A viticulture research group wants to map leaf nitrogen and grape colour vine by vine, which is too slow by hand. It needs an unmanned wheeled rover that drives between trellised rows at walking pace and reads one side of the row on each pass. It carries two fluorescence instruments, one at leaf height and one at fruit height.

One machine is needed this year, for trials beside growers and pickers. The researchers will move instruments and repair wiring in the field with hand tools. People will walk up to the rover, so stopping on touch must not depend on its computer.

The budget is middling: sound bought parts are welcome, display finishes are not. The maker is a small metalworking shop with one fitter and a helper. It can't pay for moulds, dies or patterns for a single machine.

| Need | Target or limit |
|---|---|
| Quantity | 1 a year |
| Row spacing | 2.0 m |
| Width, wheels at any angle | 1.2 m at most |
| Length; height | 2.0 m; 1.8 m at most |
| Mass | 230 kg at most |
| Speed on the level | 1.5 km/h at least |
| Slope, soft soil | 12° |
| Turning circle over the outermost corner | 4 m at most |
| Ground clearance between the wheels | 150 mm at least |
| Supply | 24 V, 4 h a charge at a mean 272 W |
| Instruments | 3 kg at each height |
| Leaf reading height | adjustable, 1.0 to 1.2 m |
| Fruit reading height; distance | adjustable, 0.4 to 0.55 m; 0.3 m |
| Wheels | 10 inch quad-bike type, four bolts on a 110 mm circle |
| Front contact at working speed | at rest before the machine's body or wheels meet what the front touched, also on damp grass and slopes |
| Weather | sun, dust, showers |

**Design reasoning**

**What the vineyard asks of the machine**

I plan for 190 kg, or 1,864 N. On 12° with a rolling coefficient of 0.1, the rover needs 1,864 × (0.208 + 0.098) = 570 N of thrust. With a 226 mm tyre radius that is 32 N·m at each of four wheels. I size the structure for 3 g jolts and for a front tyre that meets a trunk at full speed.

**Getting grip without tearing the row**

1. *All four wheels drive.* With 70 % of the weight on two driven wheels, damp grass at a grip of 0.35 gives 447 N, short of 570. Four wheels give 638 N.
2. *The front wheels steer.* Skid steering has fewer parts, but turning on the spot drags all four tyres sideways. At a grip of 0.7 that takes about 43 N·m a wheel even on the level, and the wheels scrape the sod.
3. *Each wheel has a 24 V, 150 W gearmotor at 140:1.* It gives 46 N·m rated and 21.4 rpm, which is 1.8 km/h. Its spring brake holds 0.5 × 140 = 70 N·m, against 22 on the slope.
4. *The motor stands upright, inboard of the leg.* An in-line unit would pass under the keel rails at axle height. At full bump its 72 mm body would rise to 226 + 36 + 36 = 298 mm, and the keel's underside is at 260.

**Springing a wheel that stands beside its leg**

5. *A telescopic strut at each corner.* A 60 mm stainless leg slides in two lined bushes, 113 mm apart, inside an aluminium sleeve. The wheel stands 130 mm outboard, so each bush carries 466 × 130 / 113 = 536 N. At a friction of 0.06 the two take 14 % of the wheel load. The coil, 27.2 N/mm, stands inside the leg and the head above it. Travel is 14 mm down and 36 up.
6. *Two 6205 bearings carry each axle.* The outer one takes 466 × 83.5 / 49 = 794 N. A side grip of 0.7 adds 326 × 226 / 49 = 1,504 N; a 3 g jolt makes that 6.9 kN, against a static rating of 7.8. The gearbox carries no wheel load.

**Steering that survives a trunk**

7. *A rack moves both front wheels.* Scrubbing at standstill takes about 0.7 × 466 × 0.13 = 42 N·m a wheel. That is 700 N at the rack straight ahead and about 860 N at lock. The worm gearmotor gives 15 N·m on an 18 mm pinion radius: 833 N rated, 1,670 N at peak. Lock therefore uses a little of the peak, briefly.
8. *The gear is sized for knocks.* I estimate 42 N·m at the worm when a tyre strikes a trunk, and 62 near lock, so I choose a gear that bears 100. The strike puts 2.3 kN on the rack. The slanted tie rod turns this into 1.3 kN across it, hence two long size 15 carriages.

**Touching people and trunks softly**

9. *A bar on two sliding stays, with 75 mm of stroke.* From 0.5 m/s on damp grass a stop takes 1.5 mm to trip, 30 mm in 60 ms of relay and brake delay, and 37 mm of braking: 69 mm. A 40 mm foam edge would be used up. The bar is pinned to each stay, with a slot at one, so a push on a corner swings it and doesn't wedge it.
10. *The stop chain is wired.* Each stay forces a safety switch open and releases a microswitch. These and four corner buttons carry the current of the contactor coil and brake relays themselves.

**Hull, batteries and wiring**

11. *A welded frame of 1.5 mm steel tube, with screwed aluminium skins.* A folded tub would save weight, but the wheel arches would cut its load paths. The hull is 1,060 × 650 mm.
12. *Two 12 V, 80 Ah lead batteries lie low in the middle.* They hold 1,920 Wh, and four hours take 1,088. Lithium is lighter, but the mass limit doesn't demand it. Each battery weighs 24 kg, too much to lower into the hull by hand, so a hoist and sling lift it in and out.
13. *The electronics stand round the batteries.* Only battery leads cross the batteries, so these come out through a 220 × 316 mm port with everything else wired. Motor leads rise between the struts with slack for lock and bounce. Six of the deck's leads unplug under the rear hatch, the seventh at the rear panel.

**Putting two instruments at the right height**

14. *Slotted aluminium profiles carry them.* Each carriage slides on its upright and clamps with slot nuts. A fixed welded arm would be stiffer but couldn't follow the canopy. The fruit instrument's hood reaches 448 mm left of the centre line. Driving 250 mm off the row's middle puts it 0.3 m from the vine line; its beams meet about 70 mm before that line.

**Making, for one machine**

- Frame and deck tubes: sawn and drilled, welded, powder coated. Rivet-nut holes are marked through the skins after welding, so the two match.
- Skins, panels, brackets and instrument cases: laser cut, folded where needed.
- Struts, hubs, axles and guides: turned, then milled or drilled. Sleeve and head are reamed together for their dowel and stay a pair.
- Motor carriers: milled. Rack and pinion: cut teeth.
- Sensor nose and slot covers: nylon powder printing, since no mould pays.
- Slotted profiles: sawn. Bumper bar: bent. Springs: coiled.
- Seals: cut foam. Circuit boards: ordered from a board maker.
- Bought: wheels, gearmotors, bearings, rail, switches, batteries, computer, cameras, optical heads, lamps.

**Assembly**

1. Weld, drill and coat the frame; set its rivet nuts.
2. Build each strut with hub and drive, and raise it into the frame.
3. Fit the steering gear, arms and tie rods.
4. Fit bay floor, electronics plates and power panel.
5. Add nose floor, skins and panels, then the bumper.
6. Lower in the batteries by hoist and sling, rear one first, and cover them.
7. Latch on the deck with console, camera and mast; plug in its leads.
8. Add the rear post, both instruments and the wheels. Test every stop device.

**Check against the brief**

| Target | Verdict |
|---|---|
| One machine, no tooling | met: no part made for it needs a mould, die or pattern |
| Width | met: about 1.01 m at full lock, of 1.2 |
| Length; height | met: 1.68 m of 2.0, about 1.8 with the longer bumper stroke, before any rear bar; 1.55 m of 1.8 with the leaf arm at its top |
| Mass | to be weighed: planned at 190 kg; the pieces may add up to 205, and more with the larger bumper and a rear bar |
| Speed | met: 1.8 km/h, for at least 1.5 |
| 12° slope | met on torque with the load shared evenly: 32 of 46 N·m (35 at 205 kg). Not shown when the front tyres slip: an estimated 43 at the rear. Axle loads, soil drag and the grip of 0.31 that it needs are to be measured before release |
| Turning circle | met: about 3.5 m of 4 at 31° and 24° of lock; about 3.8 with the larger bumper, still to be driven |
| Clearance | met: 174 mm, for at least 150, under the hub housings, 170 with the larger bumper |
| 24 V, 4 h | met on capacity: 57 % of the rated charge used, about 70 % of what lead gives in four hours; to be tested |
| 3 kg instruments | to be tested on rough ground |
| Leaf height | met: 0.91 to 1.34 m, for 1.0 to 1.2 |
| Fruit height; distance | met: 0.36 to 0.63 m, for 0.4 to 0.55; 0.3 m in a 2 m row |
| Wheel pattern | met: 10 inch rim, four bolts on 110 mm |
| Contact stop, level | not shown where the bar is touched: 69 of 75 mm leaves 8 %, on an assumed grip and delay. It needs change 2, then a test. Missed outside its width, where the front tyres strike first, and below 0.50 m or above 0.54 m, where the hull does |
| Contact stop, slope | missed without the computer: it must lower the speed to 1 km/h at 12°, where a stop takes 48 mm. At full speed it would take about 128 |
| Weather | to be tested; the hull sheds rain and splash but isn't sealed below |
| Budget | not costed |
| Field work with hand tools | instruments met: M6 screws clamp them. Wiring not shown: most of it lies under the deck, whose weight and lifting are to be worked out |

I accept none of these weak spots. The bar is 732 mm wide, so the front tyres stand about 70 mm outside it on each side and can strike first. The stop buttons have one channel each. In reverse only a sonar guards the rear, and nothing there stops the machine on touch. The leaf instrument can't move sideways. In a 2 m row its mouth stays 0.66 m from the vine line while its beams meet 0.29 m ahead, so it depends on a deep canopy.

The model that follows has none of these changes yet; all five hold up its release:

1. Widen the bumper to at least 1.01 m, to cover the tyres at full lock, and extend it up to the deck and down to 170 mm, lower before the tyres. How it slides and trips when pushed at any edge, yet passes hanging shoots and the foot of a 12° rise, has to be worked out and tested.
2. Lengthen its stroke to 200 mm: a full-speed stop at 12° takes 128, but 165 at a grip of 0.31, the least that slope needs. The nose beam and struts stand behind the stays, so these must move inboard and run through the beam.
3. Give each stop button a second opening contact, wired to a second contactor in series with the first. The bumper must open both. How the start switch bridges the bumper in both channels, and where the second contactor and its leads go, has to be worked out.
4. Carry the leaf instrument 0.2 m further left, so that its beams meet 0.17 m before the vine line, among the leaves. What carries it there, how the carrier's clamps hold it, and how the fruit instrument below is still reached have to be worked out.
5. Make the rear stop on touch too, by a bar wired into the stop chain. Its shape and stroke round the post and instruments have to be worked out, within the 0.2 m of length that change 2 leaves.

design.py (build123d, millimetres) builds the pieces and their assembly, and ends with product, the parts list, where each made piece names the folder of its shop programs. Its other words: bodies: what moves as one, the first standing still; joins: how the copies of a body hold; joints: a tree, each at 0 in the pose drawn; stops: copies that meet at the end of a range; loops: pins that close a linkage; couples: gears, screws, belts and cables; followers: pushed along until they touch; rolls: how it runs on the floor; springs: their two ends; cables: drawn only; order: each copy with the way it comes from, and how far; show: about six seconds of the product at work; along: threaded on before the wire is fixed; bends: pressed aside as the other moves; carries: the load of its use; yearly: how many are made in a year; spec: the ratings, loads, sizes and flows of such a product; drives: what moves each axis; tools: tool points with their payload; tolerances: datums, sizes and fits that matter, by piece. Part 1 of 6:

FILE: design.py
"""VineRobot vineyard scout: four sprung and driven wheels, rack steering, two fluorescence heads that look left.

The bumper points to -x, the robot's left side is -y.
"""
import math
from contextlib import contextmanager

from build123d import *


X, Y, Z = Vector(1, 0, 0), Vector(0, 1, 0), Vector(0, 0, 1)
BOTH = (-1, 1)
UP = (Align.CENTER, Align.CENTER, Align.MIN)

# ---------------------------------------------------------------- standards
PITCH = {3: 0.5, 4: 0.7, 5: 0.8, 6: 1, 8: 1.25, 10: 1.5, 12: 1.75}  # ISO 261 coarse
CORE = {3: 2.5, 4: 3.3, 5: 4.2, 6: 5, 8: 6.8, 10: 8.5, 12: 10.2}
CLEAR = {3: 3.4, 4: 4.5, 5: 5.5, 6: 6.6, 8: 9, 10: 11, 12: 13.5}  # ISO 273 medium
FLATS = {4: 7, 6: 10, 8: 13, 10: 16, 12: 18, 20: 30}
FINE = 1.5  # pitch of the M16, M20, M22 and M64 threads
BEND_R = {1.5: 1.5, 2: 2, 3: 4, 4: 5}  # inside radius by sheet thickness
LEAD_IN, FIT_HOLE, SUNK_HEAD, ANGLE_T = 0.5, 10.1, 6.72, 3  # close hole for M10; ISO 10642 M3
RIVET_HOLE, RIVET_GRIP, VENT, NUT_HOLE = 4.2, 3, 4.2, {5: 7, 6: 9}  # pop rivets, weld vents, rivet nuts
CLINCH_HOLE, STANDOFF_HOLE, TAPPING_PILOT, TAPPING_CLEAR = {4: 5.4, 5: 6.4}, 4.2, 2.7, 3.8
SKIN_HOLE = 6  # for M5; the frame's rivet-nut holes are spotted through skins, panels and floors after welding
BUTTON_HOLE, GLAND_HOLE, SONAR_D = 22.3, 16.2, 18  # IEC 60947-5-1 button, M16 gland
SPRING_PIN_WALL, SPRING_PIN_SLOT = 1, 0.6  # ISO 8752, size 5, as fitted

# ---------------------------------------------------------------- hull
HALF_L, HALF_W, KEEL_W = 530, 325, 200
TOP, CREASE, KEEL = 750, 500, 260
TUBE, WIDE, TALL, WALL, TUBE_R = 20, 40, 50, 1.5, 2
IN_L, IN_W, POST_X, BAY = HALF_L - TUBE, HALF_W - TUBE, HALF_L - WIDE / 2, CREASE + WIDE
LEAN = math.degrees(math.atan2(HALF_W - KEEL_W, CREASE - KEEL))
SLOPE = math.hypot(HALF_W - KEEL_W, CREASE - KEEL)
KEEL_REACH = KEEL_W + TUBE / 2 * math.tan(math.radians(LEAN)) - TUBE / math.cos(math.radians(LEAN))
KEEL_RAIL_Y, RIB_X, UPRIGHT_X = 90, 70, (-465, 0, 465)
BEAM_OFF, BEAM_NUT_Y, FLOOR_SCREW_Y = 65, 140, (-235, -70, 70, 235)
FRONT_LEAD, REAR_LEAD_Y, BATTERY_LEAD_X, BATTERY_LEAD_Y = (22, 70), 40, 242, (122, -76, -100, 76)  # where leads come up through the floors
PLATE_T, PLATE_IN, PLATE_OUT = 6, 55, 72
SKIN_T, SKIN_X, SKIN_TOP = 1.5, 494, 705
ARCH_TOP, ARCH_STEP = 461, 433
FRONT_ARCH = [(-467, KEEL), (-467, 314), (-484, 330), (-484, 370), (-471, 407), (-444, 442), (-408, 467), (-372, 478), (-352, 480), (-352, 486), (-154, 486),
              (-107, 473), (-64, 445), (-30, 406), (-10, 362), (-5, 320), (-10, KEEL)]
REAR_ARCH = [(135, KEEL), (135, 360), (178, ARCH_STEP), (178, ARCH_TOP), (350, ARCH_TOP), (350, ARCH_STEP), (440, 380), (460, KEEL)]
RAIL_SCREW_X, UPRIGHT_SCREW_Z, SLOPE_SCREW, TAB_X = (-360, -120, 120, 360), 680, 224, 479
STOP_X, RESET_X, BUTTON_Z = 425, 356, 681
PANEL_W, PANEL_SCREW_Y, KEEL_SCREW_Y, SEAM_SCREW, SEAM_SCREW_Y = 309, (-280, -110, 110, 280), (-150, 150), 11, (-245, -110, 110, 245)
SLIT_Y, SLIT_W, SLIT_TIE_Z = 192, 20, 400
FAN_Y, FAN_Z, FAN, FAN_PITCH = -222, (586, 654), 60, 50
FILTER_W, FILTER_Z, FAN_FRAME_W = 66, (FAN_Z[0] - 38, FAN_Z[1] + 36), 16
REAR_GLANDS, REAR_SOCKET, REAR_SONAR = [(-130, 640), (-160, 625)], (90, 660), (255, 470)  # the sonar looks past post and leads
LATCH_Z = (658, 690)

# ---------------------------------------------------------------- running gear
FRONT_X, REAR_X, LEG_Y, OFFSET = -260, 270, 245, 130
TYRE_R, TYRE_W, SECTION_R, KNOBS, KNOB_H, KNOB_R = 226, 124, 172, 24, 8, 11
RIM_R, BEAD_R, RIM_W, WHEEL_PCD, BOSS_D = 140, 127, 116, 110, 76  # 10 inch seat, 4 x 110
# Along the axle from the leg's axis, outward
CARRIER_L, CARRIER_W, CARRIER_LOW, CARRIER_TOP, CARRIER_BOLTS = 100, 76, 40, 68, (80, 36)
PILOT_D, PILOT_H, AXLE_D, DRIVE_D, SEAL_D, BEARING_D, BEARING_W = 51, 4, 25, 20, 35, 52, 15
FACE = CARRIER_W / 2
BEARING_AT, HOUSING_END, HUB_AT, DISC_AT, HUB_END, AXLE_END, AXLE_TAIL = (39, 88), 115, 117, 131, 158, 150, -60
COLLAR_AT = BEARING_AT[1] + BEARING_W
HUB_KEY, DRIVE_KEY = (8, 7, 28, 4, 133.5), (6, 6, 36, 3.5, -40)  # DIN 6885: width, height, length, depth, middle
KEY_GRIP, SEAT_GRIP, HUB_GRIP = 0.02, 0.01, 0.04  # keyseats are P9, bearing seats k6, the hub's seat s6
HUB_WASHER_T = 6  # bears the axle screw's full 25 kN
MOTOR_AT, MOTOR_STACK = -80, (38, 88, 188, 213, 228)  # tops of bevel box, planetary, motor, brake, encoder
MOTOR_PLUG, BRAKE_LEVER = (0, -44, MOTOR_STACK[2] + 15), 62
# Heights in the strut
LEG_D, LEG_BORE, LEG_LOW, LEG_TOP, CROSS_BOLT_Z = 60, 53, 254, 485, 276
SLEEVE_D, SLEEVE_LOW, JOINT_Z, SPIGOT_D, SPIGOT_H, BUSH_D, BUSH_L, BUSH_LOW, HEAD_D = 75, 335, 473, 72, 2, 65, 20, 342, 70
WIPER_D, NIPPLE_Z = 70, 450
SLOT_COVER, COVER_D, COVER_GAP, HOSE_CLAMP_Z, BAND_W, BAND_T = (350, 460), 81, 10, (360, 430), 9, 0.7
STRUT_FLANGE, STRUT_PCD, ROOF_Z, REAR_PCD, REAR_PILOT = 100, 88, 528, 48, 24
FLANGE_DOWEL, FLANGE_DOWELS, TOE_DOWEL, TOE_DOWELS, DOWEL_L = 5, [(STRUT_PCD / 2, 0)], 6, [(-27, 0), (27, 0)], 16  # they set the wheels straight ahead
STUD_Z, STUD_D, STUD_SHANK, STUD_FLATS, STUD_OUT, STUD_SEAT = 388, 20, 15, 16, 36.5, 30
DROOP, BUMP, STUD_PLAY, ARM_PLAY = 14, 36, 0.1, 0.2
SEAT_Z, SPRING_D, SPRING_WIRE, SPRING_COILS, BUFFER_H = 401, 50, 6.5, 8.1, 20  # 27.2 N/mm
SPRING_L, BUFFER_Z = ROOF_Z - SEAT_Z, ROOF_Z - BUMP - BUFFER_H
SPRING_FREE = SPRING_L + DROOP + 1
KINGPIN_D, CUP_D, CONE_W, CUP_Z, KINGPIN_PCD, KINGPIN_PILOT = 30, 55, 17, (565, 585), 92, 76  # 32006
ARM_Z, ARM_T, ARM_L, ARM_SEAT, ARM_FLATS = CUP_Z[1] + CONE_W, 12, 122, 28, 21

# ---------------------------------------------------------------- steering gear
RACK_X, RACK_L, RACK_SIDE, RACK_PIN, RACK_TRAVEL, RACK_GAPS = -300, 230, 20, 100, 55, 25
RACK_POSE = 41
MODULE, TEETH, BACKLASH, PINION_W, PINION_HUB, JOURNAL_D, JOURNAL_L = 2, 18, 0.2, 22, 14, 16, 30
BASE_T, RAIL_L, RAIL_H, GUIDE_H, RAIL_SCREWS = 4, 240, 10, 16, (-80, -40, 40, 80)
CARRIAGE_Y, CARRIAGE_L, CARRIAGE_HOLES = 35, 58.8, (25, 25)  # MGN15H: long carriages, for the tie rods' side load in a knock
BASE_TOP = BAY + BASE_T
RACK_Z = BASE_TOP + GUIDE_H
PINION_Z = RACK_Z + RACK_SIDE - MODULE + MODULE * TEETH / 2
BRACKET_T, MOTOR_PLATE_X, BEARING_TAB_X, SENSOR_TAB_X, WORM_PCD, WORM_D, WORM_PILOT = 5, -272, -326, -378, 75, 94, 60
WORM_CENTRES, WORM_BACK, STEERING_MOTOR_D, PINION_HUB_D, COUPLING_D = 40, 32, 62, 30, 32
TENON, MOTOR_TENONS = (12, 3.5), (-30, 30)
COUPLING_X, COUPLING_L, COUPLING_GRIP, SPINDLE_D = -360, 30, 11, 6
PINION_KEY = (5, 5, 32, 3, 26)
TIE_L, ROD_END_L, ROD_ENGAGED, BALL_W, BALL_SPACER = 166.5, 43, 15, 14, 4
BALL_Z = RACK_Z + RACK_SIDE + BALL_SPACER + BALL_W / 2
SWITCH_HOLES, PLUNGER_AT, PLUNGER_TIP, PLUNGER_STROKE, SWITCH_T = [(-11.1, -5.15), (11.1, 5.15)], 6.3, 9.75, 4.5, 10.3  # V3 size
SWITCH_PRESS = {"end": 3.5, "bumper": 2.5}  # at the stop; they trip at 1
END_SWITCH_Y, END_SWITCH_POST = RACK_L / 2 + RACK_TRAVEL + PLUNGER_TIP, 25

# ---------------------------------------------------------------- bumper
BUMPER_X, BUMPER_Y, BUMPER_END, BUMPER_H, BUMPER_T, BUMPER_R = -618, 362, -420, 45, 8, 45  # on its centre line
BUMPER_Z, SONAR_Y, SONAR_L, SONAR_POCKET, LEAD_HOLE = CREASE + WIDE / 2, (-190, 0, 190), 22, 24, 9
# A stop takes 1.5 to trip, 60 ms for relay and brakes, then the braking: from 1.8 km/h on the level 63 at a grip of 0.6, and 69 on damp grass at 0.35.
# The inclinometer lowers the speed with the slope, to 1 km/h at 12 degrees, where the same stops downhill take 37 and 48.
BUMPER_TRAVEL, STAY_BUFFER_H, BAR_BUFFER_H = 75, 30, 10  # the stays' buffers cushion the last 10
STAY_Y, STAY_D, FORK_D, FORK_GAP, FORK_PIN, FORK_PIN_AT, LUG_T, LUG_REACH, LUG_SLOT = 280, 14, 18, 4, 5, 10, 6, 16.5, 5.5
FORK_L, GUIDE_D, GUIDE_HEAD, GUIDE_CUP, FLAG_X, FLAG_T, BUMPER_SWITCH_Y, BUFFER_Y = 20, 22, 30, 26, -450, 4, 232, 95
CAM_X, CAM_DEPTH, CAM_ANGLE, ROLLER_D, ROLLER_HOLE = -486, 4.6, 120, 8, 10  # the stay's notch lifts the roller by 4
SAFETY_SWITCH, SAFETY_HOLES, SAFETY_STROKE = (30, 50, 16), [(-10, 0), (10, 0)], 5  # it trips at 1.5 and is forced open at 3
STAY_X, NOSE_BEAM_FACE = BUMPER_X + BUMPER_T / 2, FRONT_X - BEAM_OFF - TUBE / 2
STAY_SPRING_D, STAY_SPRING_WIRE, STAY_SPRING_L, SPRING_PILOT_H = 32, 2, NOSE_BEAM_FACE - FLAG_X - FLAG_T, 8
STAY_SPRING_COILS, STAY_SPRING_FREE = 10, STAY_SPRING_L + 29  # 0.6 N/mm

# ---------------------------------------------------------------- supply and electronics
MID_X = (FRONT_X + REAR_X) / 2
BATTERY, POLES, POLE_H, TRAY_T = (173, 260, 210), [(55, -100), (55, 100)], 14, 2  # plus, minus
TRAY, PACKING_T = (350, 264), 3  # inside; the packing is cut thicker for a smaller make of battery
BATTERY_Z = KEEL + TUBE + TRAY_T
BATTERY_X = [MID_X + s * BATTERY[0] / 2 for s in BOTH]
STRAP_Z, STRAP_REACH = BATTERY_Z + BATTERY[2], REAR_X - BEAM_OFF - TUBE / 2 - MID_X
BATTERY_LEAD_Z = STRAP_Z + POLE_H + 2
# The electronics stand to both sides of the batteries and only the batteries' own leads lie over them, so they come out through the lid with everything wired.
MOUNT_X, MOUNT_Y, MOUNT_H, BOARD_PLATE_L, BOARD_PLATE_Y, BOARD_PLATE_T = 166, (160, 281), 15, 372, (136, 301), 3
WELL_W, WELL_T, WELL_SCREWS = 306, 2, (280, 290)
BAY_SEAL_W, BAY_SEAL_SQUEEZE = 16, 4.5
LUG_Z = BAY - 10
SHELF_Z = LUG_Z + MOUNT_H + BOARD_PLATE_T
UNITS = {  # length, width, height, places, terminals, what it stands on
    "Computer": (230, 140, 70, [(-43, 229)], 10, "Right electronics plate"), "Computer supply": (85, 140, 40, [(116, 229)], 2, "Right electronics plate"),
    "Wheel driver": (90, 70, 24, [(2, -192), (108, -192)], 6, "Left electronics plate"), "Relay board": (150, 62, 20, [(55, -266)], 5, "Left electronics plate"),
    "Fuse block": (110, 80, 30, [(76, 2), (76, -90)], 10, "Bay floor"), "Contactor": (70, 46, 52, [(55, 85)], 1, "Bay floor"), "Converter": (80, 70, 32, [(174, -170)], 2, "Bay floor"),
    "Satellite receiver": (100, 60, 30, [(140, -250)], 2, "Bay floor"), "Inclinometer": (60, 40, 20, [(180, 20)], 1, "Bay floor"),
    "Steering driver": (76, 60, 18, [(-440, -100)], 6, "Nose floor"), "Sonar unit": (90, 60, 26, [(-400, 110)], 5, "Nose floor")}
UNIT_FOOT, UNIT_EAR, LEDGE_H = 3, 10, 14
BOARD_T, BOARD_POST, BOARD_EDGE = 1.6, 12, 4
CONTROL_BOARD, CONTROL_AT, HEAD_BOARD = (130, 100), (-118, -223), (84, 70)
CONTROL_ROWS = {-42: ["contactor", "stack light", "steering driver", "front driver", "start switch", "rear driver", "relay board", "stop chain"],
                42: ["supply", "sonars", "battery", "potentiometer", "left stay", "right stay", "flags", "computer"]}
CONTROL_PLUGS = {name: (14.5 * (k + 0.5 - len(row) / 2), y) for y, row in CONTROL_ROWS.items() for k, name in enumerate(row)}
HEAD_PLUGS = {"supply": (0, 28), "optical head": (0, -28), "berry camera": (26, -28)}
POWER_Y, POWER_Z, POWER_W, POWER_D, POWER_T, POWER_SCREWS = 163, 690, 220, 130, 2, (-35, 35)
ISOLATOR_AT, ISOLATOR_STUD, TRACTION_AT, TRACTION_STUD, TRACTION_NECK = (-86, 86), (11, 48), -48, (20, 57), 12  # studs: off the middle, below the panel
BREAKER, BREAKER_AT, SOCKET_D, SOCKET_AT = (14, 22), (-20, 4), 20.2, 38
POWER_ROW = 95  # from the frame's rear tube
PLUG_PANEL_W, PLUG_PITCH, PLUG_D, PLUG_TAIL, PLUG_OUTLET = 208, 28, 16, 12, (0, -24, 27)
DECK_PLUGS = {name: PLUG_PITCH * (k - 3) for k, name in enumerate(("grape head", "leaf sensor", "joystick", "console", "camera", "stack light", "antenna"))}

# ---------------------------------------------------------------- deck
DECK_RAIL, DECK_WALL, LID_T, DECK_END, LID_END = 30, 3, 3, 525, 270
RAIL_Y, LID_Z = HALF_W - DECK_RAIL / 2, TOP + TUBE
DECK, DECK_SPAN, DECK_TIES = LID_Z + LID_T, 2 * (HALF_W - DECK_RAIL), (-360, LID_END + 4)  # the rear tie bears lid and hatch
TIE_WALL, SEAL_H, MAGNET_Y, MAGNET_L, STRIKER_T = 2, 28, 230, 28, 1.5  # the seal is squeezed to 20
LID_GLANDS, LIGHT_BUSH = [(-235, -130), (75, -170), (70, -255)], (-245, -185)
BATTERY_PORT, BATTERY_PORT_X, PORT_RIM, PORT_COVER_Z = (220, 316), -70, 20, DECK + 2  # over the front battery
PIVOT_X, PIVOT_H, HATCH_T, HATCH_OPEN, EAR_L, PIVOT_FOOT = 250, 24, 2, 60, 70, [(-9, -36), (9, -36)]
GASKET_W, GASKET_T, HATCH_Z = 10, 3, LID_Z + 2
NOTCH_X, NOTCH_Y, GRIP_Y, GRIP_REACH = 465, (-40, 72), (-305, -255), 22  # the notch clears the leaf carrier at every height
PIVOT_WASHER, PIVOT_SHOULDER, DISCS, DISC_T = 1.5, 8, 4, 0.6
DISC_H = (PIVOT_SHOULDER - HATCH_T - 2 * PIVOT_WASHER) / DISCS  # of 1.05 free: 375 N, and 1.3 N m of friction at each pivot
PIVOT_Y, PIVOT_BAR_H = HALF_W - HATCH_T - PIVOT_WASHER, 52
JOYSTICK_X, JOYSTICK_PITCH = 385, 50
LIGHT_X, LIGHT_Y, LIGHT_D, LIGHT_PITCH, LIGHT_STEM, TIER_H, BUZZER_H = -120, -282, 66, 52, 112, 56, 68
LIGHT_STACK = 4 * TIER_H + BUZZER_H - 5  # from the stem to the head of the centre bolt
SLIM, SMALL, LARGE = 20, 30, 45  # slotted profiles
SLOT = {SLIM: (5.2, 1.8, 11, 6, 5), SMALL: (8.2, 2.2, 16.5, 9, 8), LARGE: (10.2, 6, 20, 13, 12)}  # opening, lip, room, depth, thread of the core
NUT_L = 20
GANTRY_X, GANTRY_H, GANTRY_BARS = 120, 395, (280, 380)
CONSOLE_W, CONSOLE_H, CONSOLE_D, CONSOLE_TILT, CONSOLE_BOLT_Y, CONSOLE_HANG, CONSOLE_SCREWS = 380, 236, 41, 8, 120, 18, (-195, -45)
SCREEN_AT, SCREEN, KEYPAD_AT, VESA = (-36, -122), (250, 170), (143, -122), 100  # VESA MIS-D
FACE_SCREWS, FACE_SPACER = [(-170, -227), (170, -227)], (8, 1.5)  # tube and wall
POLE_D, POLE_OFF, POLE_LOW, POLE_TOP, POLE_BOLTS, ANTENNA_OFF = 16, 29, 1095, 1458, (20, 55), 48
CAMERA_RAIL_X, CAMERA_RAIL_Z, CAMERA_RAIL_L = -290, 871, 640
STAND_Y, STAND_FOOT, STAND_HEAD, STAND_BOLT, STAND_FEET = 285, 100, 50, 25, [(22, 20), (22, 80)]
CAMERA, CAMERA_X, CAMERA_PITCH, CAMERA_LIFT, CAMERA_BOLT_Y = (47, 157, 36), -382, 40, 14, 22
SHADE_Z, SHADE_ROD_Y, SHADE_ROD_L, SHADE_T = 944, 82, 100, 3

# ---------------------------------------------------------------- sensors
MAST_X, MAST_TOP, FOOT_H, MAST_BAR = 495, 1520, 15, 70
MAST_BAR_X, MAST_DOWEL, MAST_DOWELS, MAST_BUSH = DECK_END - MAST_BAR / 2, 10, [(-17.5, 0), (17.5, 0)], (473, 52)  # the dowels stand in two of the mast's slots
REAR_POST_X, REAR_POST_LOW, POST_NUT_Y, POST_BRACKET_T = 650, 235, 88, 4
POST_BRACKET_Z = (KEEL + TUBE / 2, TOP - WIDE / 2)
LEAD_EYE_Z, EYE_H = 640, 18  # an eye on the post keeps the leaf head's lead out of the rear sonar's view
SLIDER_T, SLIDER_BOLTS, TONGUE_BOLTS, SLIDER_EDGE = 15, (-30, 60), (45, 125), 12
BRACE_D, CLAMP_W, CLAMP_ENDS, CLAMP_OFF = 10, 16, (-7, 25), 11
LEAF_Z, LEAF_ARM_L, LEAF_BRACE = 1016, 570, (272, 302, 600, 32)  # brace: rise, run, length, overhang at the top
GRAPE_Z, GRAPE_ARM_L, GRAPE_BRACE = 376, 455, (215, 345, 450, 28)
CASE_T, LIP_H, CASE_SCREW_Z, CASE_SCREW_IN = 2, 22, 14, 30
CASE_SEAL, CASE_SQUEEZE = 6, 1.7
LEAF_CASE, LEAF_AT, LEAF_EYE, LEAF_BOLTS = (190, 215, 125), (885, 27), 72, (-80, 80)
GRAPE_CASE, GRAPE_AT, GRAPE_EYE, GRAPE_MOUNTS = (124, 220, 105), (774, -240), 52, (80, 180)
LEAF_ARM_Y = LARGE / 2 + SLIDER_T + SMALL / 2
GRAPE_ARM_X = REAR_POST_X + LEAF_ARM_Y
CLEAT_X, CLEAT_BOLTS, CABLE_BLOCK_X, CABLE_BLOCK_EYE, LEAF_BUSH = 610, (-22, 22), 690, (17, 22), (-60, 22)
HEAD_BOARD_Y, CASE_GLAND_Z, HANDLE_PITCH, HANDLE_Y, COVER_GLAND = 35, 60, 100, -45, (34, -58)
PANE, PANE_Y, PANE_RIM, SERVICE_PORT, SERVICE_AT, CASE_VENT_D, CASE_VENT_AT = (76, 72), 58, 6, (60, 38), (-8, 62), 40, (64, 56)  # along the case, above its floor
SADDLE_END, SADDLE_BAND, SADDLE_SCREWS, SADDLE_SLOT, GUARD, GUARD_T = 14, 20, [(-50, 4), (50, 4)], (36, -14), 16, 2
HOOD_THREAD, HOOD_BORE, WINDOW_D, WINDOW_T, HEAD_PIN, HEAD_PIN_D = 64, 57, 68, 3, (38, 0), 3
SHIELD_D, SHIELD_TOP, BAFFLE_D, BAFFLE_TOP, FILTER_D, EMITTER_LEAN = 24, -28, 28, 10, 25, 4  # from the head's face; the beams meet 300 ahead
NOSE, NOSE_WALL, NOSE_BOLTS, RANGER_PITCH = (118, 104, 36), 4, (96, 72), 66
SHELF_T, SHELF_BOLTS = 4, (-160, -290, -420)


# ================================================================ features
def at(point, z=Z, x=None):
    return Plane(origin=point, z_dir=z, x_dir=x).location


def grid(dx, dy, x=0, y=0):
    return [(x + i * dx / 2, y + j * dy / 2) for i in BOTH for j in BOTH]


def polar(r, angle):
    return r * math.cos(math.radians(angle)), r * math.sin(math.radians(angle))


def circle_of(d, count=4, start=45):
    return [polar(d / 2, start + 360 * k / count) for k in range(count)]


def box_points(x0, y0, x1, y1, r=0, r_top=None):
    r_top = r if r_top is None else r_top
    return [(x0, y0, r), (x1, y0, r), (x1, y1, r_top), (x0, y1, r_top)]


def outline(points):
    """A sketch through (x, y) or (x, y, corner radius)."""
    if sum(a[0] * b[1] - b[0] * a[1] for a, b in zip(points, [*points[1:], points[0]])) < 0:
        points = points[::-1]
    with BuildSketch(mode=Mode.PRIVATE) as sketch:
        Polygon(*[p[:2] for p in points], align=None)
        for x, y, r in (p for p in points if len(p) > 2 and p[2]):
            fillet(sketch.vertices().sort_by_distance((x, y, 0))[0], r)
    return sketch.sketch


def plate(points, thick, plane=Plane.XY, mode=Mode.ADD):
    extrude(plane * outline(points), thick, dir=plane.z_dir, mode=mode)


def window(points, thick, plane=Plane.XY):
    plate(points, thick, plane, Mode.SUBTRACT)


def bosses(d, spots, high, plane=Plane.XY, mode=Mode.ADD):
    with Locations(*[plane.location * Pos(*spot) for spot in spots]):
        Cylinder(d / 2, high, align=UP, mode=mode)


def holes(d, spots, deep, plane=Plane.XY):
    """Holes that start on the plane and run along its normal."""
    bosses(d, spots, deep, plane, Mode.SUBTRACT)


def tapped(d, spots, deep, plane=Plane.XY):
    """Blind threads, drilled three pitches deeper."""
    holes(d, spots, deep, plane)
    holes(CORE[d], spots, deep + 3 * PITCH[d], plane)


def block(size, centre=(0, 0), z=0, r=0, mode=Mode.ADD):
    (dx, dy, dz), (x, y) = size, centre
    plate(box_points(x - dx / 2, y - dy / 2, x + dx / 2, y + dy / 2, r), dz, Plane.XY.offset(z), mode)


def facing(point, normal, x=X):
    return Plane(origin=point, z_dir=normal, x_dir=x)


CENTRE = [(0, 0)]


def setback(t, angle=90):
    """From the sharp corner of a sheet's underside to where its bend begins."""
    return (BEND_R[t] + t * (angle > 0)) * math.tan(math.radians(abs(angle) / 2))


def fold(heading, reach, span, t, angle=90):
    """Adds the bend whose sharp corner lies at reach along heading. Gives the flange's plane: x along the bend, y away from that corner."""
    along, start = heading.cross(Z), heading * (reach - setback(t, angle))
    axis = Axis(start + Z * (BEND_R[t] + t if angle > 0 else -BEND_R[t]), along * math.copysign(1, angle))
    revolve(facing(start, -heading, along) * outline(box_points(span[0], 0, span[1], t)), axis, abs(angle))
    cos, sin = polar(1, angle)
    return facing(heading * reach, Z * cos - heading * sin, along)


def flange(heading, reach, span, high, t, angle=90, r=3):
    plane = fold(heading, reach, span, t, angle)
    plate(box_points(span[0], setback(t, angle), span[1], high, 0, r), t, plane)
    return plane


def tube(w, h, length, wall=WALL, mitres=(0, 0)):
    """Rectangular tube about the x axis, w along y and h along z."""
    start = Plane.YZ.offset(-length / 2 - w)
    plate(box_points(-w / 2, -h / 2, w / 2, h / 2, TUBE_R), length + 2 * w, start)
    window(box_points(wall - w / 2, wall - h / 2, w / 2 - wall, h / 2 - wall, max(TUBE_R - wall, 0)), length + 2 * w, start)
    for s, mitre in zip(BOTH, mitres):
        split(bisect_by=Plane(origin=X * s * length / 2, z_dir=Vector(*polar(-s, -mitre))))


def contour(start, steps, inside=False, edge=LEAD_IN):
    """The (r, z) line of a turned face from its steps (diameter, end), with each outer corner chamfered."""
    points, z, way = [], start, -1 if inside else 1
    for k, (d, end) in enumerate(steps):
        rises = [min(edge, (d - steps[j][0]) * way / 2) if 0 <= j < len(steps) else edge for j in (k - 1, k + 1)]
        points += [(d / 2 - way * rises[0], z), (d / 2, z + rises[0])] if rises[0] > 0 else [(d / 2, z)]
        points += [(d / 2, end - rises[1]), (d / 2 - way * rises[1], end)] if rises[1] > 0 else [(d / 2, end)]
        z = end
    return [p for p, before in zip(points, [(-1, 0), *points]) if math.dist(p, before) > 1e-6]


def spin(points, mode=Mode.ADD):
    revolve(Plane.XZ * outline(points), Axis.Z, mode=mode)


def turned(start, outer, inner=(), edge=LEAD_IN):
    spin(contour(start, outer, edge=edge) + (contour(start, inner, True, edge)[::-1] if inner else [(0, outer[-1][1]), (0, start)]))


def hexagon(flats, high, z=0, mode=Mode.ADD):
    plate(circle_of(flats / math.cos(math.pi / 6), 6, 0), high, Plane.XY.offset(z), mode)


def obround(length, width):
    with BuildSketch(mode=Mode.PRIVATE) as sketch:
        SlotOverall(length, width)
    return sketch.sketch


def key_plane(d, key):
    return facing((d / 2 - key[3], 0, key[4]), X, Z)


def keyseat(d, key):
    extrude(key_plane(d, key) * obround(key[2], key[0] - KEY_GRIP), key[1], mode=Mode.SUBTRACT)


def keyway_top(d, key):
    return d / 2 - key[3] + key[1] + 0.3


def keyway(d, key, start, end):
    window(box_points(0, -key[0] / 2, keyway_top(d, key), key[0] / 2), end - start, Plane.XY.offset(start))


def profile_section(side):
    """Outline and corner voids of a profile with four T-slots."""
    opening, lip, room, depth, _ = SLOT[side]
    face, floor = side / 2, side / 2 - depth
    web = floor - 1.5
    half = [(face, opening / 2, 0.5), (face - lip, opening / 2), (face - lip, room / 2), (floor + room / 2 - web, room / 2), (floor, web)]
    quarter = [(p[0], -p[1], *p[2:]) for p in half] + half[::-1] + [(face, face, side / 15)]
    void = box_points(room / 2 + 2.5, room / 2 + 2.5, face - 2.5, face - 2.5, 1)
    turn = lambda points, k: [((c := complex(*p[:2]) * 1j ** k).real, c.imag, *p[2:]) for p in points]
    return [p for k in range(4) for p in turn(quarter, k)], [turn(void, k) for k in range(4) if side == LARGE]


def profile(side, length, tapped_ends=()):
    shape, voids = profile_section(side)
    thread = SLOT[side][4]
    plate(shape, length)
    for void in voids:
        window(void, length)
    holes(CORE[thread], CENTRE, length)
    for end in tapped_ends:
        holes(thread, CENTRE, 2.5 * thread, facing(Z * length * end, Z * (1 - 2 * end)))


# ================================================================ frame
OUTER_WALL, INNER_WALL, LOWER_WALL, UPPER_WALL = facing(Y * -TUBE / 2, Y), facing(Y * TUBE / 2, -Y), facing(Z * -WIDE / 2, Z), facing(Z * WIDE / 2, -Z)
RAIL_SPAN, UPRIGHT_L, HANGER_L, OUTRIGGER_L = 2 * (HALF_L - WIDE), TOP - TALL - BAY, CREASE - KEEL - TUBE, KEEL_REACH - KEEL_RAIL_Y - TUBE / 2


def wall_holes(d, along, across=0, wall=OUTER_WALL):
    holes(d, [(x, across) for x in along], 3, wall)


def weld_vent(wall=INNER_WALL):
    wall_holes(VENT, [0], wall=wall)


def make_top_rail():
    with BuildPart() as part:
        tube(TUBE, TALL, RAIL_SPAN)
        wall_holes(VENT, [-90, 90])
    return part.part


def make_crease_rail():
    with BuildPart() as part:
        tube(TUBE, WIDE, RAIL_SPAN)
        wall_holes(NUT_HOLE[5], RAIL_SCREW_X)
        weld_vent()
    return part.part


def make_corner_post():
    with BuildPart() as part:
        tube(TUBE, WIDE, TOP - CREASE)
        wall_holes(RIVET_HOLE, [z - (TOP + CREASE) / 2 for z in LATCH_Z])
    return part.part


def make_side_upright():
    with BuildPart() as part:
        tube(TUBE, TUBE, UPRIGHT_L)
        wall_holes(NUT_HOLE[5], [UPRIGHT_SCREW_Z - BAY - UPRIGHT_L / 2])
        weld_vent()
    return part.part


def make_sloping_rib():
    with BuildPart() as part:
        tube(TUBE, WIDE, SLOPE, mitres=(LEAN, LEAN))
        wall_holes(NUT_HOLE[5], [SLOPE_SCREW - SLOPE / 2 - TUBE / 2 * math.tan(math.radians(LEAN))])
        weld_vent()
    return part.part


def make_front_top_tube():
    with BuildPart() as part:
        tube(TUBE, WIDE, 2 * IN_W)
        wall_holes(NUT_HOLE[5], PANEL_SCREW_Y)
        weld_vent()
    return part.part


def make_rear_top_tube():
    with BuildPart() as part:
        tube(TUBE, WIDE, 2 * IN_W)
        wall_holes(NUT_HOLE[5], PANEL_SCREW_Y)
        wall_holes(NUT_HOLE[6], (-POST_NUT_Y, POST_NUT_Y))
        wall_holes(NUT_HOLE[5], [s * POWER_Y + y for s in BOTH for y in POWER_SCREWS], wall=INNER_WALL)
        weld_vent()
    return part.part


def make_front_crease_tube():
    with BuildPart() as part:
        tube(TUBE, WIDE, 2 * IN_W)
        for s in BOTH:
            wall_holes(NUT_HOLE[5], SEAM_SCREW_Y, s * SEAM_SCREW)
        wall_holes(NUT_HOLE[6], (-BUFFER_Y, BUFFER_Y))
        wall_holes(NUT_HOLE[5], FLOOR_SCREW_Y, wall=LOWER_WALL)
        wall_holes(GUIDE_HEAD, (-STAY_Y, STAY_Y))
        wall_holes(GUIDE_D + 0.5, (-STAY_Y, STAY_Y), wall=INNER_WALL)
        wall_holes(SONAR_POCKET, SONAR_Y)  # the sonars' tails go in at the end of the stroke
        wall_holes(LEAD_HOLE, SONAR_Y, wall=INNER_WALL)
        weld_vent(LOWER_WALL)
    return part.part


def make_rear_crease_tube():
    with BuildPart() as part:
        tube(TUBE, WIDE, 2 * IN_W)
        wall_holes(NUT_HOLE[5], PANEL_SCREW_Y[::3])
        wall_holes(NUT_HOLE[6], (-BEAM_NUT_Y, BEAM_NUT_Y), wall=UPPER_WALL)
        weld_vent()
    return part.part


def make_front_keel_tube():
    with BuildPart() as part:
        tube(TUBE, TUBE, 2 * KEEL_REACH, mitres=(-LEAN, LEAN))
        wall_holes(NUT_HOLE[5], KEEL_SCREW_Y, wall=facing(Z * TUBE / 2, -Z))
        weld_vent(facing(Z * -TUBE / 2, Z))
    return part.part


def make_rear_keel_tube():
    with BuildPart() as part:
        add(make_front_keel_tube())
        wall_holes(NUT_HOLE[6], (-POST_NUT_Y, POST_NUT_Y), wall=facing(Z * TUBE / 2, -Z))
    return part.part


def make_keel_rail():
    with BuildPart() as part:
        tube(TUBE, TUBE, 2 * IN_L)
        wall_holes(VENT, [0])
    return part.part


def make_outrigger():
    with BuildPart() as part:
        tube(TUBE, TUBE, OUTRIGGER_L, mitres=(0, LEAN))
        wall_holes(VENT, [0])
    return part.part


def make_hanger():
    with BuildPart() as part:
        tube(TUBE, TUBE, HANGER_L)
        wall_holes(VENT, [0])
    return part.part


def make_axle_beam():
    with BuildPart() as part:
        tube(TUBE, WIDE, 2 * IN_W)
        wall_holes(NUT_HOLE[6], (-BEAM_NUT_Y, BEAM_NUT_Y), wall=UPPER_WALL)
        wall_holes(NUT_HOLE[6], [0], wall=INNER_WALL)
        weld_vent(LOWER_WALL)
    return part.part


def make_nose_beam():
    with BuildPart() as part:
        add(make_axle_beam())
        wall_holes(NUT_HOLE[5], FLOOR_SCREW_Y, wall=LOWER_WALL)
        wall_holes(NUT_HOLE[6], (-STAY_Y, STAY_Y))
    return part.part


def make_battery_beam():
    with BuildPart() as part:
        add(make_axle_beam())
        holes(LEAD_HOLE, [(y, BUMPER_Z - BATTERY_LEAD_Z) for y in BATTERY_LEAD_Y], TUBE, OUTER_WALL)
    return part.part


STRUT_PLATE = box_points(-BEAM_OFF - 4, -PLATE_IN, BEAM_OFF + 4, PLATE_OUT, 5)


def make_front_strut_plate():
    with BuildPart() as part:
        plate(STRUT_PLATE, PLATE_T)
        holes(KINGPIN_PILOT, CENTRE, PLATE_T)
        holes(CLEAR[8], circle_of(KINGPIN_PCD), PLATE_T)
    return part.part


def make_rear_strut_plate():
    with BuildPart() as part:
        plate(STRUT_PLATE, PLATE_T)
        holes(REAR_PILOT, CENTRE, PLATE_T)
        holes(CLEAR[8], circle_of(REAR_PCD), PLATE_T)
        holes(TOE_DOWEL, TOE_DOWELS, PLATE_T)
    return part.part


def make_skin_tab():
    with BuildPart() as part:
        plate(box_points(-14, TAB_X - HALF_L + WIDE, 14, 11, 0, 4), WALL)
        holes(NUT_HOLE[5], CENTRE, WALL)
    return part.part


def make_mount_lug():
    with BuildPart() as part:
        plate(box_points(-15, MOUNT_X - STRAP_REACH, 15, 14, 0, 6), BASE_T)
        holes(CLEAR[6], CENTRE, BASE_T)
    return part.part


def make_switch_lug():
    with BuildPart() as part:
        plate(box_points(-25, -IN_L - FLAG_X + PLUNGER_TIP, 25, PLUNGER_TIP - 0.5, 0, 4), BASE_T)
        holes(3, SWITCH_HOLES, BASE_T)
        holes(4, [(0, CAM_X + x - FLAG_X + PLUNGER_TIP) for x, _ in SAFETY_HOLES], BASE_T)
    return part.part


def make_battery_tray():
    back = setback(TRAY_T)
    dx, dy = (side / 2 + TRAY_T - back for side in TRAY)
    with BuildPart() as part:
        plate(box_points(-dx, -dy, dx, dy), TRAY_T)
        for s in BOTH:
            flange(X * s, dx + back, (4 - dy, dy - 4), 25, TRAY_T)
            flange(Y * s, dy + back, (4 - dx, dx - 4), 25, TRAY_T)
            block((110, 130, TRAY_T), (s * dx / 2, 0), r=15, mode=Mode.SUBTRACT)  # drains
    return part.part


def make_battery_packing():
    with BuildPart() as part:
        block((240, 18, PACKING_T))
    return part.part


def make_battery_strap():
    t = ANGLE_T
    with BuildPart() as part:
        block((2 * (STRAP_REACH - setback(t)), 50, t))
        for s in BOTH:
            leg = flange(X * s, STRAP_REACH, (-25, 25), 38, t)
            extrude(leg * Pos(0, BUMPER_Z - STRAP_Z) * Rot(0, 0, 90) * obround(CLEAR[6] + 6, CLEAR[6]), t, mode=Mode.SUBTRACT)  # takes up the batteries' height
    return part.part


def make_bay_floor():
    """With nose floor, steering base, electronics plates and well cover it keeps mud and fingers out; the fans' air leaves by the gaps."""
    neck, start, shoulder = LEG_Y - PLATE_IN - 6, -BEAM_OFF - TUBE / 2, BEAM_OFF + TUBE / 2 + 2
    half = [(start, neck, 3), (shoulder, neck, 3), (shoulder, IN_W - 4, 3), (HALF_L - REAR_X - 2, IN_W - 4, 3)]
    with BuildPart() as part:
        plate(half + [(x, -y, r) for x, y, r in half[::-1]], SKIN_T)
        holes(CLEAR[6], BAY_FLOOR_SCREWS, SKIN_T)
        holes(GLAND_HOLE, [(0, s * REAR_LEAD_Y) for s in BOTH], SKIN_T)
        holes(LEAD_HOLE, CENTRE + BATTERY_LEADS, SKIN_T)
        holes(CLINCH_HOLE[4], screws_on("Bay floor"), SKIN_T)
    return part.part


BAY_FLOOR_SCREWS = [(x, s * BEAM_NUT_Y) for x in (-BEAM_OFF, BEAM_OFF, HALF_L - TUBE / 2 - REAR_X) for s in BOTH]
NOSE_FLOOR_SCREWS = [(x, y) for x in (TUBE / 2 - HALF_L, FRONT_X - BEAM_OFF) for y in FLOOR_SCREW_Y]


def make_nose_floor():
    back = FRONT_X - BEAM_OFF + 8
    with BuildPart() as part:
        plate(box_points(2 - HALF_L, 5 - IN_W, back, IN_W - 5, 3), SKIN_T)
        holes(CLEAR[5], NOSE_FLOOR_SCREWS, SKIN_T)
        holes(CLINCH_HOLE[4], screws_on("Nose floor"), SKIN_T)
        holes(LEAD_HOLE, [(TUBE / 2 - HALF_L, 0)], SKIN_T)  # the crease tube drains here
        for s in BOTH:
            block((26, 90, SKIN_T), (back, s * 170), r=6, mode=Mode.SUBTRACT)  # room for the encoders at full bump
    return part.part


# ================================================================ skins and panels
def down_slope(z):
    return (CREASE - z) / math.cos(math.radians(LEAN))


def side_skin():
    """Seen from the left, with the crease on y = 0."""
    back = setback(SKIN_T, -LEAN)
    plate(box_points(-SKIN_X, back, SKIN_X, SKIN_TOP - CREASE, 0, 2), SKIN_T)
    slope = fold(-Y, 0, (-SKIN_X, SKIN_X), SKIN_T, -LEAN)
    hem = [(-SKIN_X, KEEL), *FRONT_ARCH, *REAR_ARCH, (SKIN_X, KEEL)]
    plate([(SKIN_X, back), *[(-x, down_slope(z), 2) for x, z in hem], (-SKIN_X, back)], SKIN_T, slope)
    holes(SKIN_HOLE, [(-x, SLOPE_SCREW) for x in (-TAB_X, RIB_X, TAB_X)], SKIN_T, slope)
    holes(SKIN_HOLE, SKIN_SCREWS, SKIN_T)
    holes(BUTTON_HOLE, [(s * STOP_X, BUTTON_Z - CREASE) for s in BOTH], SKIN_T)


SKIN_SCREWS = [(x, WIDE / 2) for x in RAIL_SCREW_X] + [(x, UPRIGHT_SCREW_Z - CREASE) for x in UPRIGHT_X]
TOP_SCREWS, KEEL_SCREWS = [(y, TOP - WIDE / 2) for y in PANEL_SCREW_Y], [(y, KEEL + TUBE / 2) for y in KEEL_SCREW_Y]
UPPER_SCREWS = TOP_SCREWS + [(y, BUMPER_Z + SEAM_SCREW) for y in SEAM_SCREW_Y]
LOWER_SCREWS = KEEL_SCREWS + [(y, BUMPER_Z - SEAM_SCREW) for y in SEAM_SCREW_Y]
REAR_SCREWS = TOP_SCREWS + KEEL_SCREWS + [(y, BUMPER_Z) for y in PANEL_SCREW_Y[::3]]
FAN_SCREWS = [(FAN_Y + s * FAN_PITCH / 2, z + s * FAN_PITCH / 2) for z in FAN_Z for s in BOTH]
FAN_FRAME_SCREWS = [(FAN_Y + s * (FILTER_W + FAN_FRAME_W) / 2, z + FAN_FRAME_W / 2) for s in BOTH for z in FILTER_Z]
PANEL_KEEL_W = KEEL_W - HALF_W + PANEL_W
SONARS, BUFFERS = [(y, BUMPER_Z) for y in SONAR_Y], [(s * BUFFER_Y, BUMPER_Z) for s in BOTH]


def make_left_skin():
    with BuildPart() as part:
        side_skin()
        holes(BUTTON_HOLE, [(RESET_X, BUTTON_Z - CREASE)], SKIN_T)
    return part.part

def make_right_skin():
    with BuildPart() as part:
        side_skin()
        mirror(about=Plane.YZ, mode=Mode.REPLACE)
    return part.part


def seam_holes():
    """Each front panel has one half of them."""
    holes(GUIDE_HEAD + 2, [(s * STAY_Y, BUMPER_Z) for s in BOTH], SKIN_T)
    holes(SONAR_POCKET, SONARS, SKIN_T)
    holes(CLEAR[8], BUFFERS, SKIN_T)


def make_upper_front_panel():
    with BuildPart() as part:
        plate(box_points(-PANEL_W, BUMPER_Z + 0.5, PANEL_W, TOP - 2, 2), SKIN_T)
        seam_holes()
        holes(SKIN_HOLE, UPPER_SCREWS, SKIN_T)
    return part.part


def hull_section(top):
    half = [(PANEL_KEEL_W, KEEL, 2), (PANEL_W, CREASE, 2), (PANEL_W, top, 2)]
    return half + [(-y, z, r) for y, z, r in half[::-1]]


def make_lower_front_panel():
    with BuildPart() as part:
        plate(hull_section(BUMPER_Z - 0.5), SKIN_T)
        for s in BOTH:  # the slits that part the middle from its two cheeks, each crossed by a tie
            for low, high in ((KEEL, SLIT_TIE_Z - 5), (SLIT_TIE_Z + 5, CREASE - 8)):
                window(box_points(s * SLIT_Y, low, s * (SLIT_Y + SLIT_W), high, 2), SKIN_T)
        seam_holes()
        holes(SKIN_HOLE, LOWER_SCREWS, SKIN_T)
    return part.part


def make_rear_panel():
    with BuildPart() as part:
        plate(hull_section(TOP - 2), SKIN_T)
        holes(SKIN_HOLE, REAR_SCREWS, SKIN_T)
        holes(CLEAR[8], [(s * POST_NUT_Y, z) for s in BOTH for z in POST_BRACKET_Z], SKIN_T)
        holes(FAN - 4, [(FAN_Y, z) for z in FAN_Z], SKIN_T)
        holes(CLEAR[4], FAN_SCREWS, SKIN_T)
        holes(CLINCH_HOLE[4], FAN_FRAME_SCREWS, SKIN_T)
        holes(GLAND_HOLE, [*REAR_GLANDS, REAR_SOCKET], SKIN_T)
        holes(SONAR_D + 0.2, [REAR_SONAR], SKIN_T)
    return part.part


# ================================================================ wheel and hub: along z, from the leg's axis outward
def make_tyre():
    """A knobby 18 x 5-10 tyre."""
    stand = math.degrees(math.asin(KNOB_R / TYRE_R))  # it stands on a knob's edge
    crown, half, bead = polar(TYRE_R, stand)[0] - KNOB_H, TYRE_W / 2, RIM_W / 2 - 7
    shoulder = (crown - 13, half - 19)
    with BuildPart() as part:
        with BuildSketch(Plane.XZ.rotated((0, 0, stand + 90 / KNOBS))):
            with BuildLine():
                Spline(shoulder, (crown, 0), (shoulder[0], -shoulder[1]))
                ThreePointArc((shoulder[0] - 6, shoulder[1] - 4), (crown - 7, 0), (shoulder[0] - 6, 4 - shoulder[1]))
                for s in BOTH:
                    ThreePointArc((shoulder[0], s * shoulder[1]), (SECTION_R, s * half), (RIM_R, s * (bead + 3)))
                    Polyline((RIM_R, s * (bead + 3)), (RIM_R, s * bead), (BEAD_R, s * bead), (BEAD_R, s * (bead - 12)))
                    ThreePointArc((BEAD_R, s * (bead - 12)), (SECTION_R, s * (half - 7)), (shoulder[0] - 6, s * (shoulder[1] - 4)))
            make_face()
        revolve(axis=Axis.Z)
        rows = [(crown, 0, 0, 0), *[row for s in BOTH for row in ((crown - 4, s * 24, s * 18, 0.5), (crown - 18, s * 46, s * 47, 0))]]  # r, z, tilt, stagger
        with Locations(*[Rot(0, 0, stand + (k + lag) * 360 / KNOBS) * Pos(r, 0, z) * Rot(0, 90 - tilt, 0) * Pos(0, 0, -4) for r, z, tilt, lag in rows for k in range(KNOBS)]):
            Cone(KNOB_R + 3.5, KNOB_R, KNOB_H + 4, align=UP)
    return part.part


def make_rim():
    """A pressed steel 10 inch rim; four fans are raised from its disc between the bolts."""
    edge, disc, well = RIM_W / 2, DISC_AT - OFFSET, BEAD_R - 11
    lip = [(well, 26, 3), (BEAD_R, 32, 3), (BEAD_R, edge - 7), (RIM_R, edge - 7, 3), (RIM_R, edge, 1), (RIM_R - 3, edge, 1), (RIM_R - 6, edge - 4, 2), (BEAD_R - 3, edge - 4, 4), (BEAD_R - 3, 34, 3), (well - 3, 28, 4)]
    dish = [(well - 3, disc + 3), (BOSS_D / 2, disc + 3), (BOSS_D / 2, disc), (well - 3, disc)]
    with BuildPart() as fans:
        spin([(44, 0), (56, 11, 8), (98, 11, 8), (109, 0)])
        for x, y in circle_of(2)[:2]:
            window([(-14, 0), (14, 0), (22, 12), (-22, 12)], 2 * well, facing((-well * x, -well * y, 0), (x, y, 0), (-y, x, 0)))
    with BuildPart() as part:
        spin(lip + dish + [(p[0], -p[1], *p[2:]) for p in lip[::-1]])
        for z, mode in ((disc + 2.9, Mode.ADD), (disc - 0.1, Mode.SUBTRACT)):
            with Locations((0, 0, z)):
                add(fans.part, mode=mode)
        bosses(8, CENTRE, 26, facing((*polar(well - 2, 150), 25), (*polar(-1, 150), 0.8), (*polar(1, 60), 0)))  # valve
        holes(CLEAR[10], circle_of(WHEEL_PCD), edge)
    return part.part


HUB = (HUB_AT, [(134, DISC_AT), (BOSS_D - 0.2, HUB_END)], [(AXLE_D, AXLE_END), (36, HUB_END)])
HUB_WASHER = (0, [(35, HUB_WASHER_T)], [(10.5, HUB_WASHER_T)])
CLIP_GROOVE = (23.9, BEARING_AT[0] - 1.3, BEARING_AT[0])  # DIN 471, 25
AXLE = (AXLE_TAIL, [(DRIVE_D - 0.02, -18), (AXLE_D - 0.5, 32), (AXLE_D + SEAT_GRIP, COLLAR_AT), (32, COLLAR_AT + 3), (SEAL_D, HUB_AT), (AXLE_D + HUB_GRIP, AXLE_END - 0.5)])
RING_GROOVE = (55, COLLAR_AT, COLLAR_AT + 2.15)  # DIN 472, 52
HUB_HOUSING = (FACE - PILOT_H, [(PILOT_D - 0.05, FACE), (104, FACE + 10), (66, HOUSING_END)], [(45, BEARING_AT[0]), (BEARING_D, HOUSING_END)])
INNER_SPACER = (BEARING_AT[0] + BEARING_W, [(31, BEARING_AT[1])], [(AXLE_D + 0.2, BEARING_AT[1])])
OUTER_SPACER = (BEARING_AT[0] + BEARING_W, [(BEARING_D - 0.2, BEARING_AT[1])], [(46, BEARING_AT[1])])


def make_hub():
    """It goes on warm; the shrink fit alone carries 180 N m, and a puller in its four threads draws it off."""
    with BuildPart() as part:
        turned(*HUB)
        keyway(AXLE_D, HUB_KEY, HUB_AT, AXLE_END)
        holes(10, circle_of(WHEEL_PCD), DISC_AT - HUB_AT, Plane.XY.offset(HUB_AT))
    return part.part


def make_hub_washer():
    with BuildPart() as part:
        turned(*HUB_WASHER)
    return part.part


def make_axle():
    d, start, end = CLIP_GROOVE
    with BuildPart() as part:
        turned(*AXLE)
        spin(box_points(d / 2, start, AXLE_D, end), Mode.SUBTRACT)
        keyseat(AXLE_D, HUB_KEY)
        keyseat(DRIVE_D, DRIVE_KEY)
        tapped(10, CENTRE, 23, facing(Z * AXLE[1][-1][1], -Z))
    return part.part


def make_hub_housing():
    d, start, end = RING_GROOVE
    with BuildPart() as part:
        turned(*HUB_HOUSING)
        holes(d, CENTRE, end - start, Plane.XY.offset(start))
        holes(CLEAR[8], grid(*CARRIER_BOLTS), 10, Plane.XY.offset(FACE))
    return part.part


def make_inner_spacer():
    with BuildPart() as part:
        turned(*INNER_SPACER)
    return part.part


def make_outer_spacer():
    with BuildPart() as part:
        turned(*OUTER_SPACER)
    return part.part


CARRIER_HALF = [(24, -CARRIER_LOW), (CARRIER_L / 2, -28), (CARRIER_L / 2, 28), (FACE, 36, 12), (FACE, CARRIER_TOP)]
CARRIER_SIDE = CARRIER_HALF + [(-p[0], *p[1:]) for p in CARRIER_HALF[::-1]]
CARRIER_THREAD = 18


def make_motor_carrier():
    """The axle runs along z, the leg along y."""
    with BuildPart() as part:
        plate(CARRIER_SIDE, CARRIER_W, Plane.XY.offset(-FACE))
        holes(PILOT_D, CENTRE, CARRIER_W, Plane.XY.offset(-FACE))  # centres gearbox and hub housing
        for s in BOTH:
            tapped(8, grid(*CARRIER_BOLTS), CARRIER_THREAD, facing(Z * s * FACE, Z * -s))
        holes(LEG_D, CENTRE, CARRIER_TOP, facing(Y * (LEG_LOW - TYRE_R), Y))
        mouths = [e for e in part.edges().filter_by(GeomType.CIRCLE) if e.radius > 25 and (abs(e.arc_center.Z) > FACE - 0.1 or e.arc_center.Y > CARRIER_TOP - 0.1)]
        chamfer(mouths, LEAD_IN)
        holes(FIT_HOLE, [(CROSS_BOLT_Z - TYRE_R, 0)], CARRIER_W, Plane.YZ.offset(-FACE))
    return part.part


# The gearmotor stands on z, its output runs along y.
def make_drive_gearbox():
    side = facing(Y * -FACE, -Y)
    with BuildPart() as part:
        plate(box_points(-CARRIER_L / 2, -36, CARRIER_L / 2, 36, 10), 10, side)
        bosses(PILOT_D - 0.05, CENTRE, PILOT_H, side.offset(-PILOT_H))
        plate(box_points(-32, -34, 32, MOTOR_STACK[0], 24, 0), 76, side)
        bosses(62, [(0, MOTOR_AT)], MOTOR_STACK[1] - MOTOR_STACK[0], Plane.XY.offset(MOTOR_STACK[0]))
        holes(32.1, CENTRE, 30, side.offset(-PILOT_H))
        holes(58, CENTRE, 14, side.offset(24))
        holes(CLEAR[8], grid(*CARRIER_BOLTS), 10, side)
    return part.part


def make_drive_output():
    """The hollow shaft with its crown wheel, along the axle."""
    with BuildPart() as part:
        spin([(0, -75.9), (20, -75.9), (28, -70), (28, -62.1), (16, -62.1), (16, -20), (DRIVE_D / 2, -20), (DRIVE_D / 2, AXLE_TAIL - 2), (0, AXLE_TAIL - 2)])
        keyway(DRIVE_D, DRIVE_KEY, AXLE_TAIL, -20)
    return part.part


def make_drive_motor():
    with BuildPart() as part:
        turned(MOTOR_STACK[1], [(72, MOTOR_STACK[1] + 10), (70, MOTOR_STACK[2] - 22), (72, MOTOR_STACK[2])])
        bosses(16, [(0, MOTOR_STACK[2] - 11)], 7 - MOTOR_PLUG[1], Plane.XZ)  # keyed elbow plug for power, brake and encoder
        bosses(13, CENTRE, 26, facing(MOTOR_PLUG, -Z))
    return part.part


def make_drive_brake():
    with BuildPart() as part:
        turned(MOTOR_STACK[2], [(46, MOTOR_STACK[2] + 4), (40, MOTOR_STACK[2] + 9), (46, MOTOR_STACK[3])])
        release = facing(Z * (MOTOR_STACK[2] + 16), X, Y)  # thrown over by hand, it frees the wheel
        bosses(6, CENTRE, BRAKE_LEVER, release)
        bosses(14, CENTRE, 16, release.offset(BRAKE_LEVER - 16))
    return part.part


def make_drive_encoder():
    with BuildPart() as part:
        turned(MOTOR_STACK[3], [(42, MOTOR_STACK[4])], edge=1.5)
    return part.part


# ================================================================ strut: along z, at its height above the floor
LEG = (LEG_LOW, [(LEG_D - 0.04, LEG_TOP)], [(LEG_BORE, LEG_TOP)])
SLEEVE_TOP = JOINT_Z + SPIGOT_H
SLEEVE = (SLEEVE_LOW, [(SLEEVE_D, JOINT_Z - 10), (STRUT_FLANGE, JOINT_Z), (SPIGOT_D - 0.05, SLEEVE_TOP)], [(WIPER_D, BUSH_LOW), (BUSH_D, BUSH_LOW + BUSH_L), (LEG_D + 2, SLEEVE_TOP - BUSH_L), (BUSH_D, SLEEVE_TOP)])
GUIDE_SLOT = box_points(-STUD_FLATS / 2, STUD_Z - STUD_D / 2 - DROOP, STUD_FLATS / 2, STUD_Z + STUD_D / 2 + BUMP + 5, 4.5)
COVER_GROOVE = (SLEEVE_D - 2, SLOT_COVER[0], SLOT_COVER[0] + 4)
STRUT_BUSH = (0, [(BUSH_D + 0.07, BUSH_L)], [(LEG_D + 0.06, BUSH_L)])  # ISO 3547; greased, at 0.06 the two take 14 % of the wheel's load
SPRING_SEAT = (2 * STUD_Z - SEAT_Z, [(LEG_BORE - 0.5, SEAT_Z), (33, BUFFER_Z)])
STUD = (0, [(STUD_SHANK - 0.04, LEG_D / 2 + 0.5), (STUD_D, STUD_OUT)])
GUIDE_STUD = (*STUD, [(CLEAR[6], STUD_SEAT), (11, STUD_OUT)])
HEAD_CUP = [(STRUT_FLANGE, JOINT_Z + 8), (HEAD_D, BAY)]
HEAD_ROOM = [(SPIGOT_D, SLEEVE_TOP + 0.2), (LEG_D + 2, ROOF_Z)]
ARM_TOP = ARM_Z + ARM_T
KINGPIN_RELIEF = (17.7, ARM_TOP - 1, ARM_TOP + 2)
KINGPIN_HEAD = (JOINT_Z, [HEAD_CUP[0], (HEAD_D, BAY - 2), (40, CUP_Z[0] - CONE_W), (KINGPIN_D + SEAT_GRIP, ARM_Z - 1), (ARM_SEAT - ARM_PLAY, ARM_TOP - 1), (20, ARM_TOP + 29)])
REAR_HEAD = (JOINT_Z, [*HEAD_CUP, (REAR_PILOT - 0.3, BAY + 4)])
KINGPIN_HOUSING = (BAY, [(KINGPIN_PILOT - 0.3, BAY + PLATE_T), (108, BAY + PLATE_T + 10), (70, CUP_Z[1] + 14)], [(62, BAY + 7), (CUP_D - 0.05, CUP_Z[0]), (49, CUP_Z[1]), (CUP_D - 0.05, CUP_Z[1] + 14)])
KINGPIN_SPACER = (CUP_Z[0], [(36, CUP_Z[1])], [(KINGPIN_D + 0.2, CUP_Z[1])])  # faced to suit its two bearings at fitting


def make_leg():
    with BuildPart() as part:
        turned(*LEG)
        holes(FIT_HOLE, [(0, CROSS_BOLT_Z)], LEG_D, Plane.YZ.offset(-LEG_D / 2))
        holes(STUD_SHANK, [(0, STUD_Z)], LEG_D, Plane.YZ.offset(-LEG_D / 2))
    return part.part


def make_strut_sleeve():
    d, start, end = COVER_GROOVE
    with BuildPart() as part:
        turned(*SLEEVE)
        spin(box_points(d / 2, start, d, end), Mode.SUBTRACT)
        window(GUIDE_SLOT, STRUT_FLANGE, Plane.YZ.offset(-STRUT_FLANGE / 2))
        holes(6, circle_of(STRUT_PCD), 10, facing(Z * JOINT_Z, -Z))
        holes(FLANGE_DOWEL, FLANGE_DOWELS, 10, facing(Z * JOINT_Z, -Z))
        holes(6, CENTRE, SLEEVE_D / 2, facing(Z * NIPPLE_Z, Y))
    return part.part
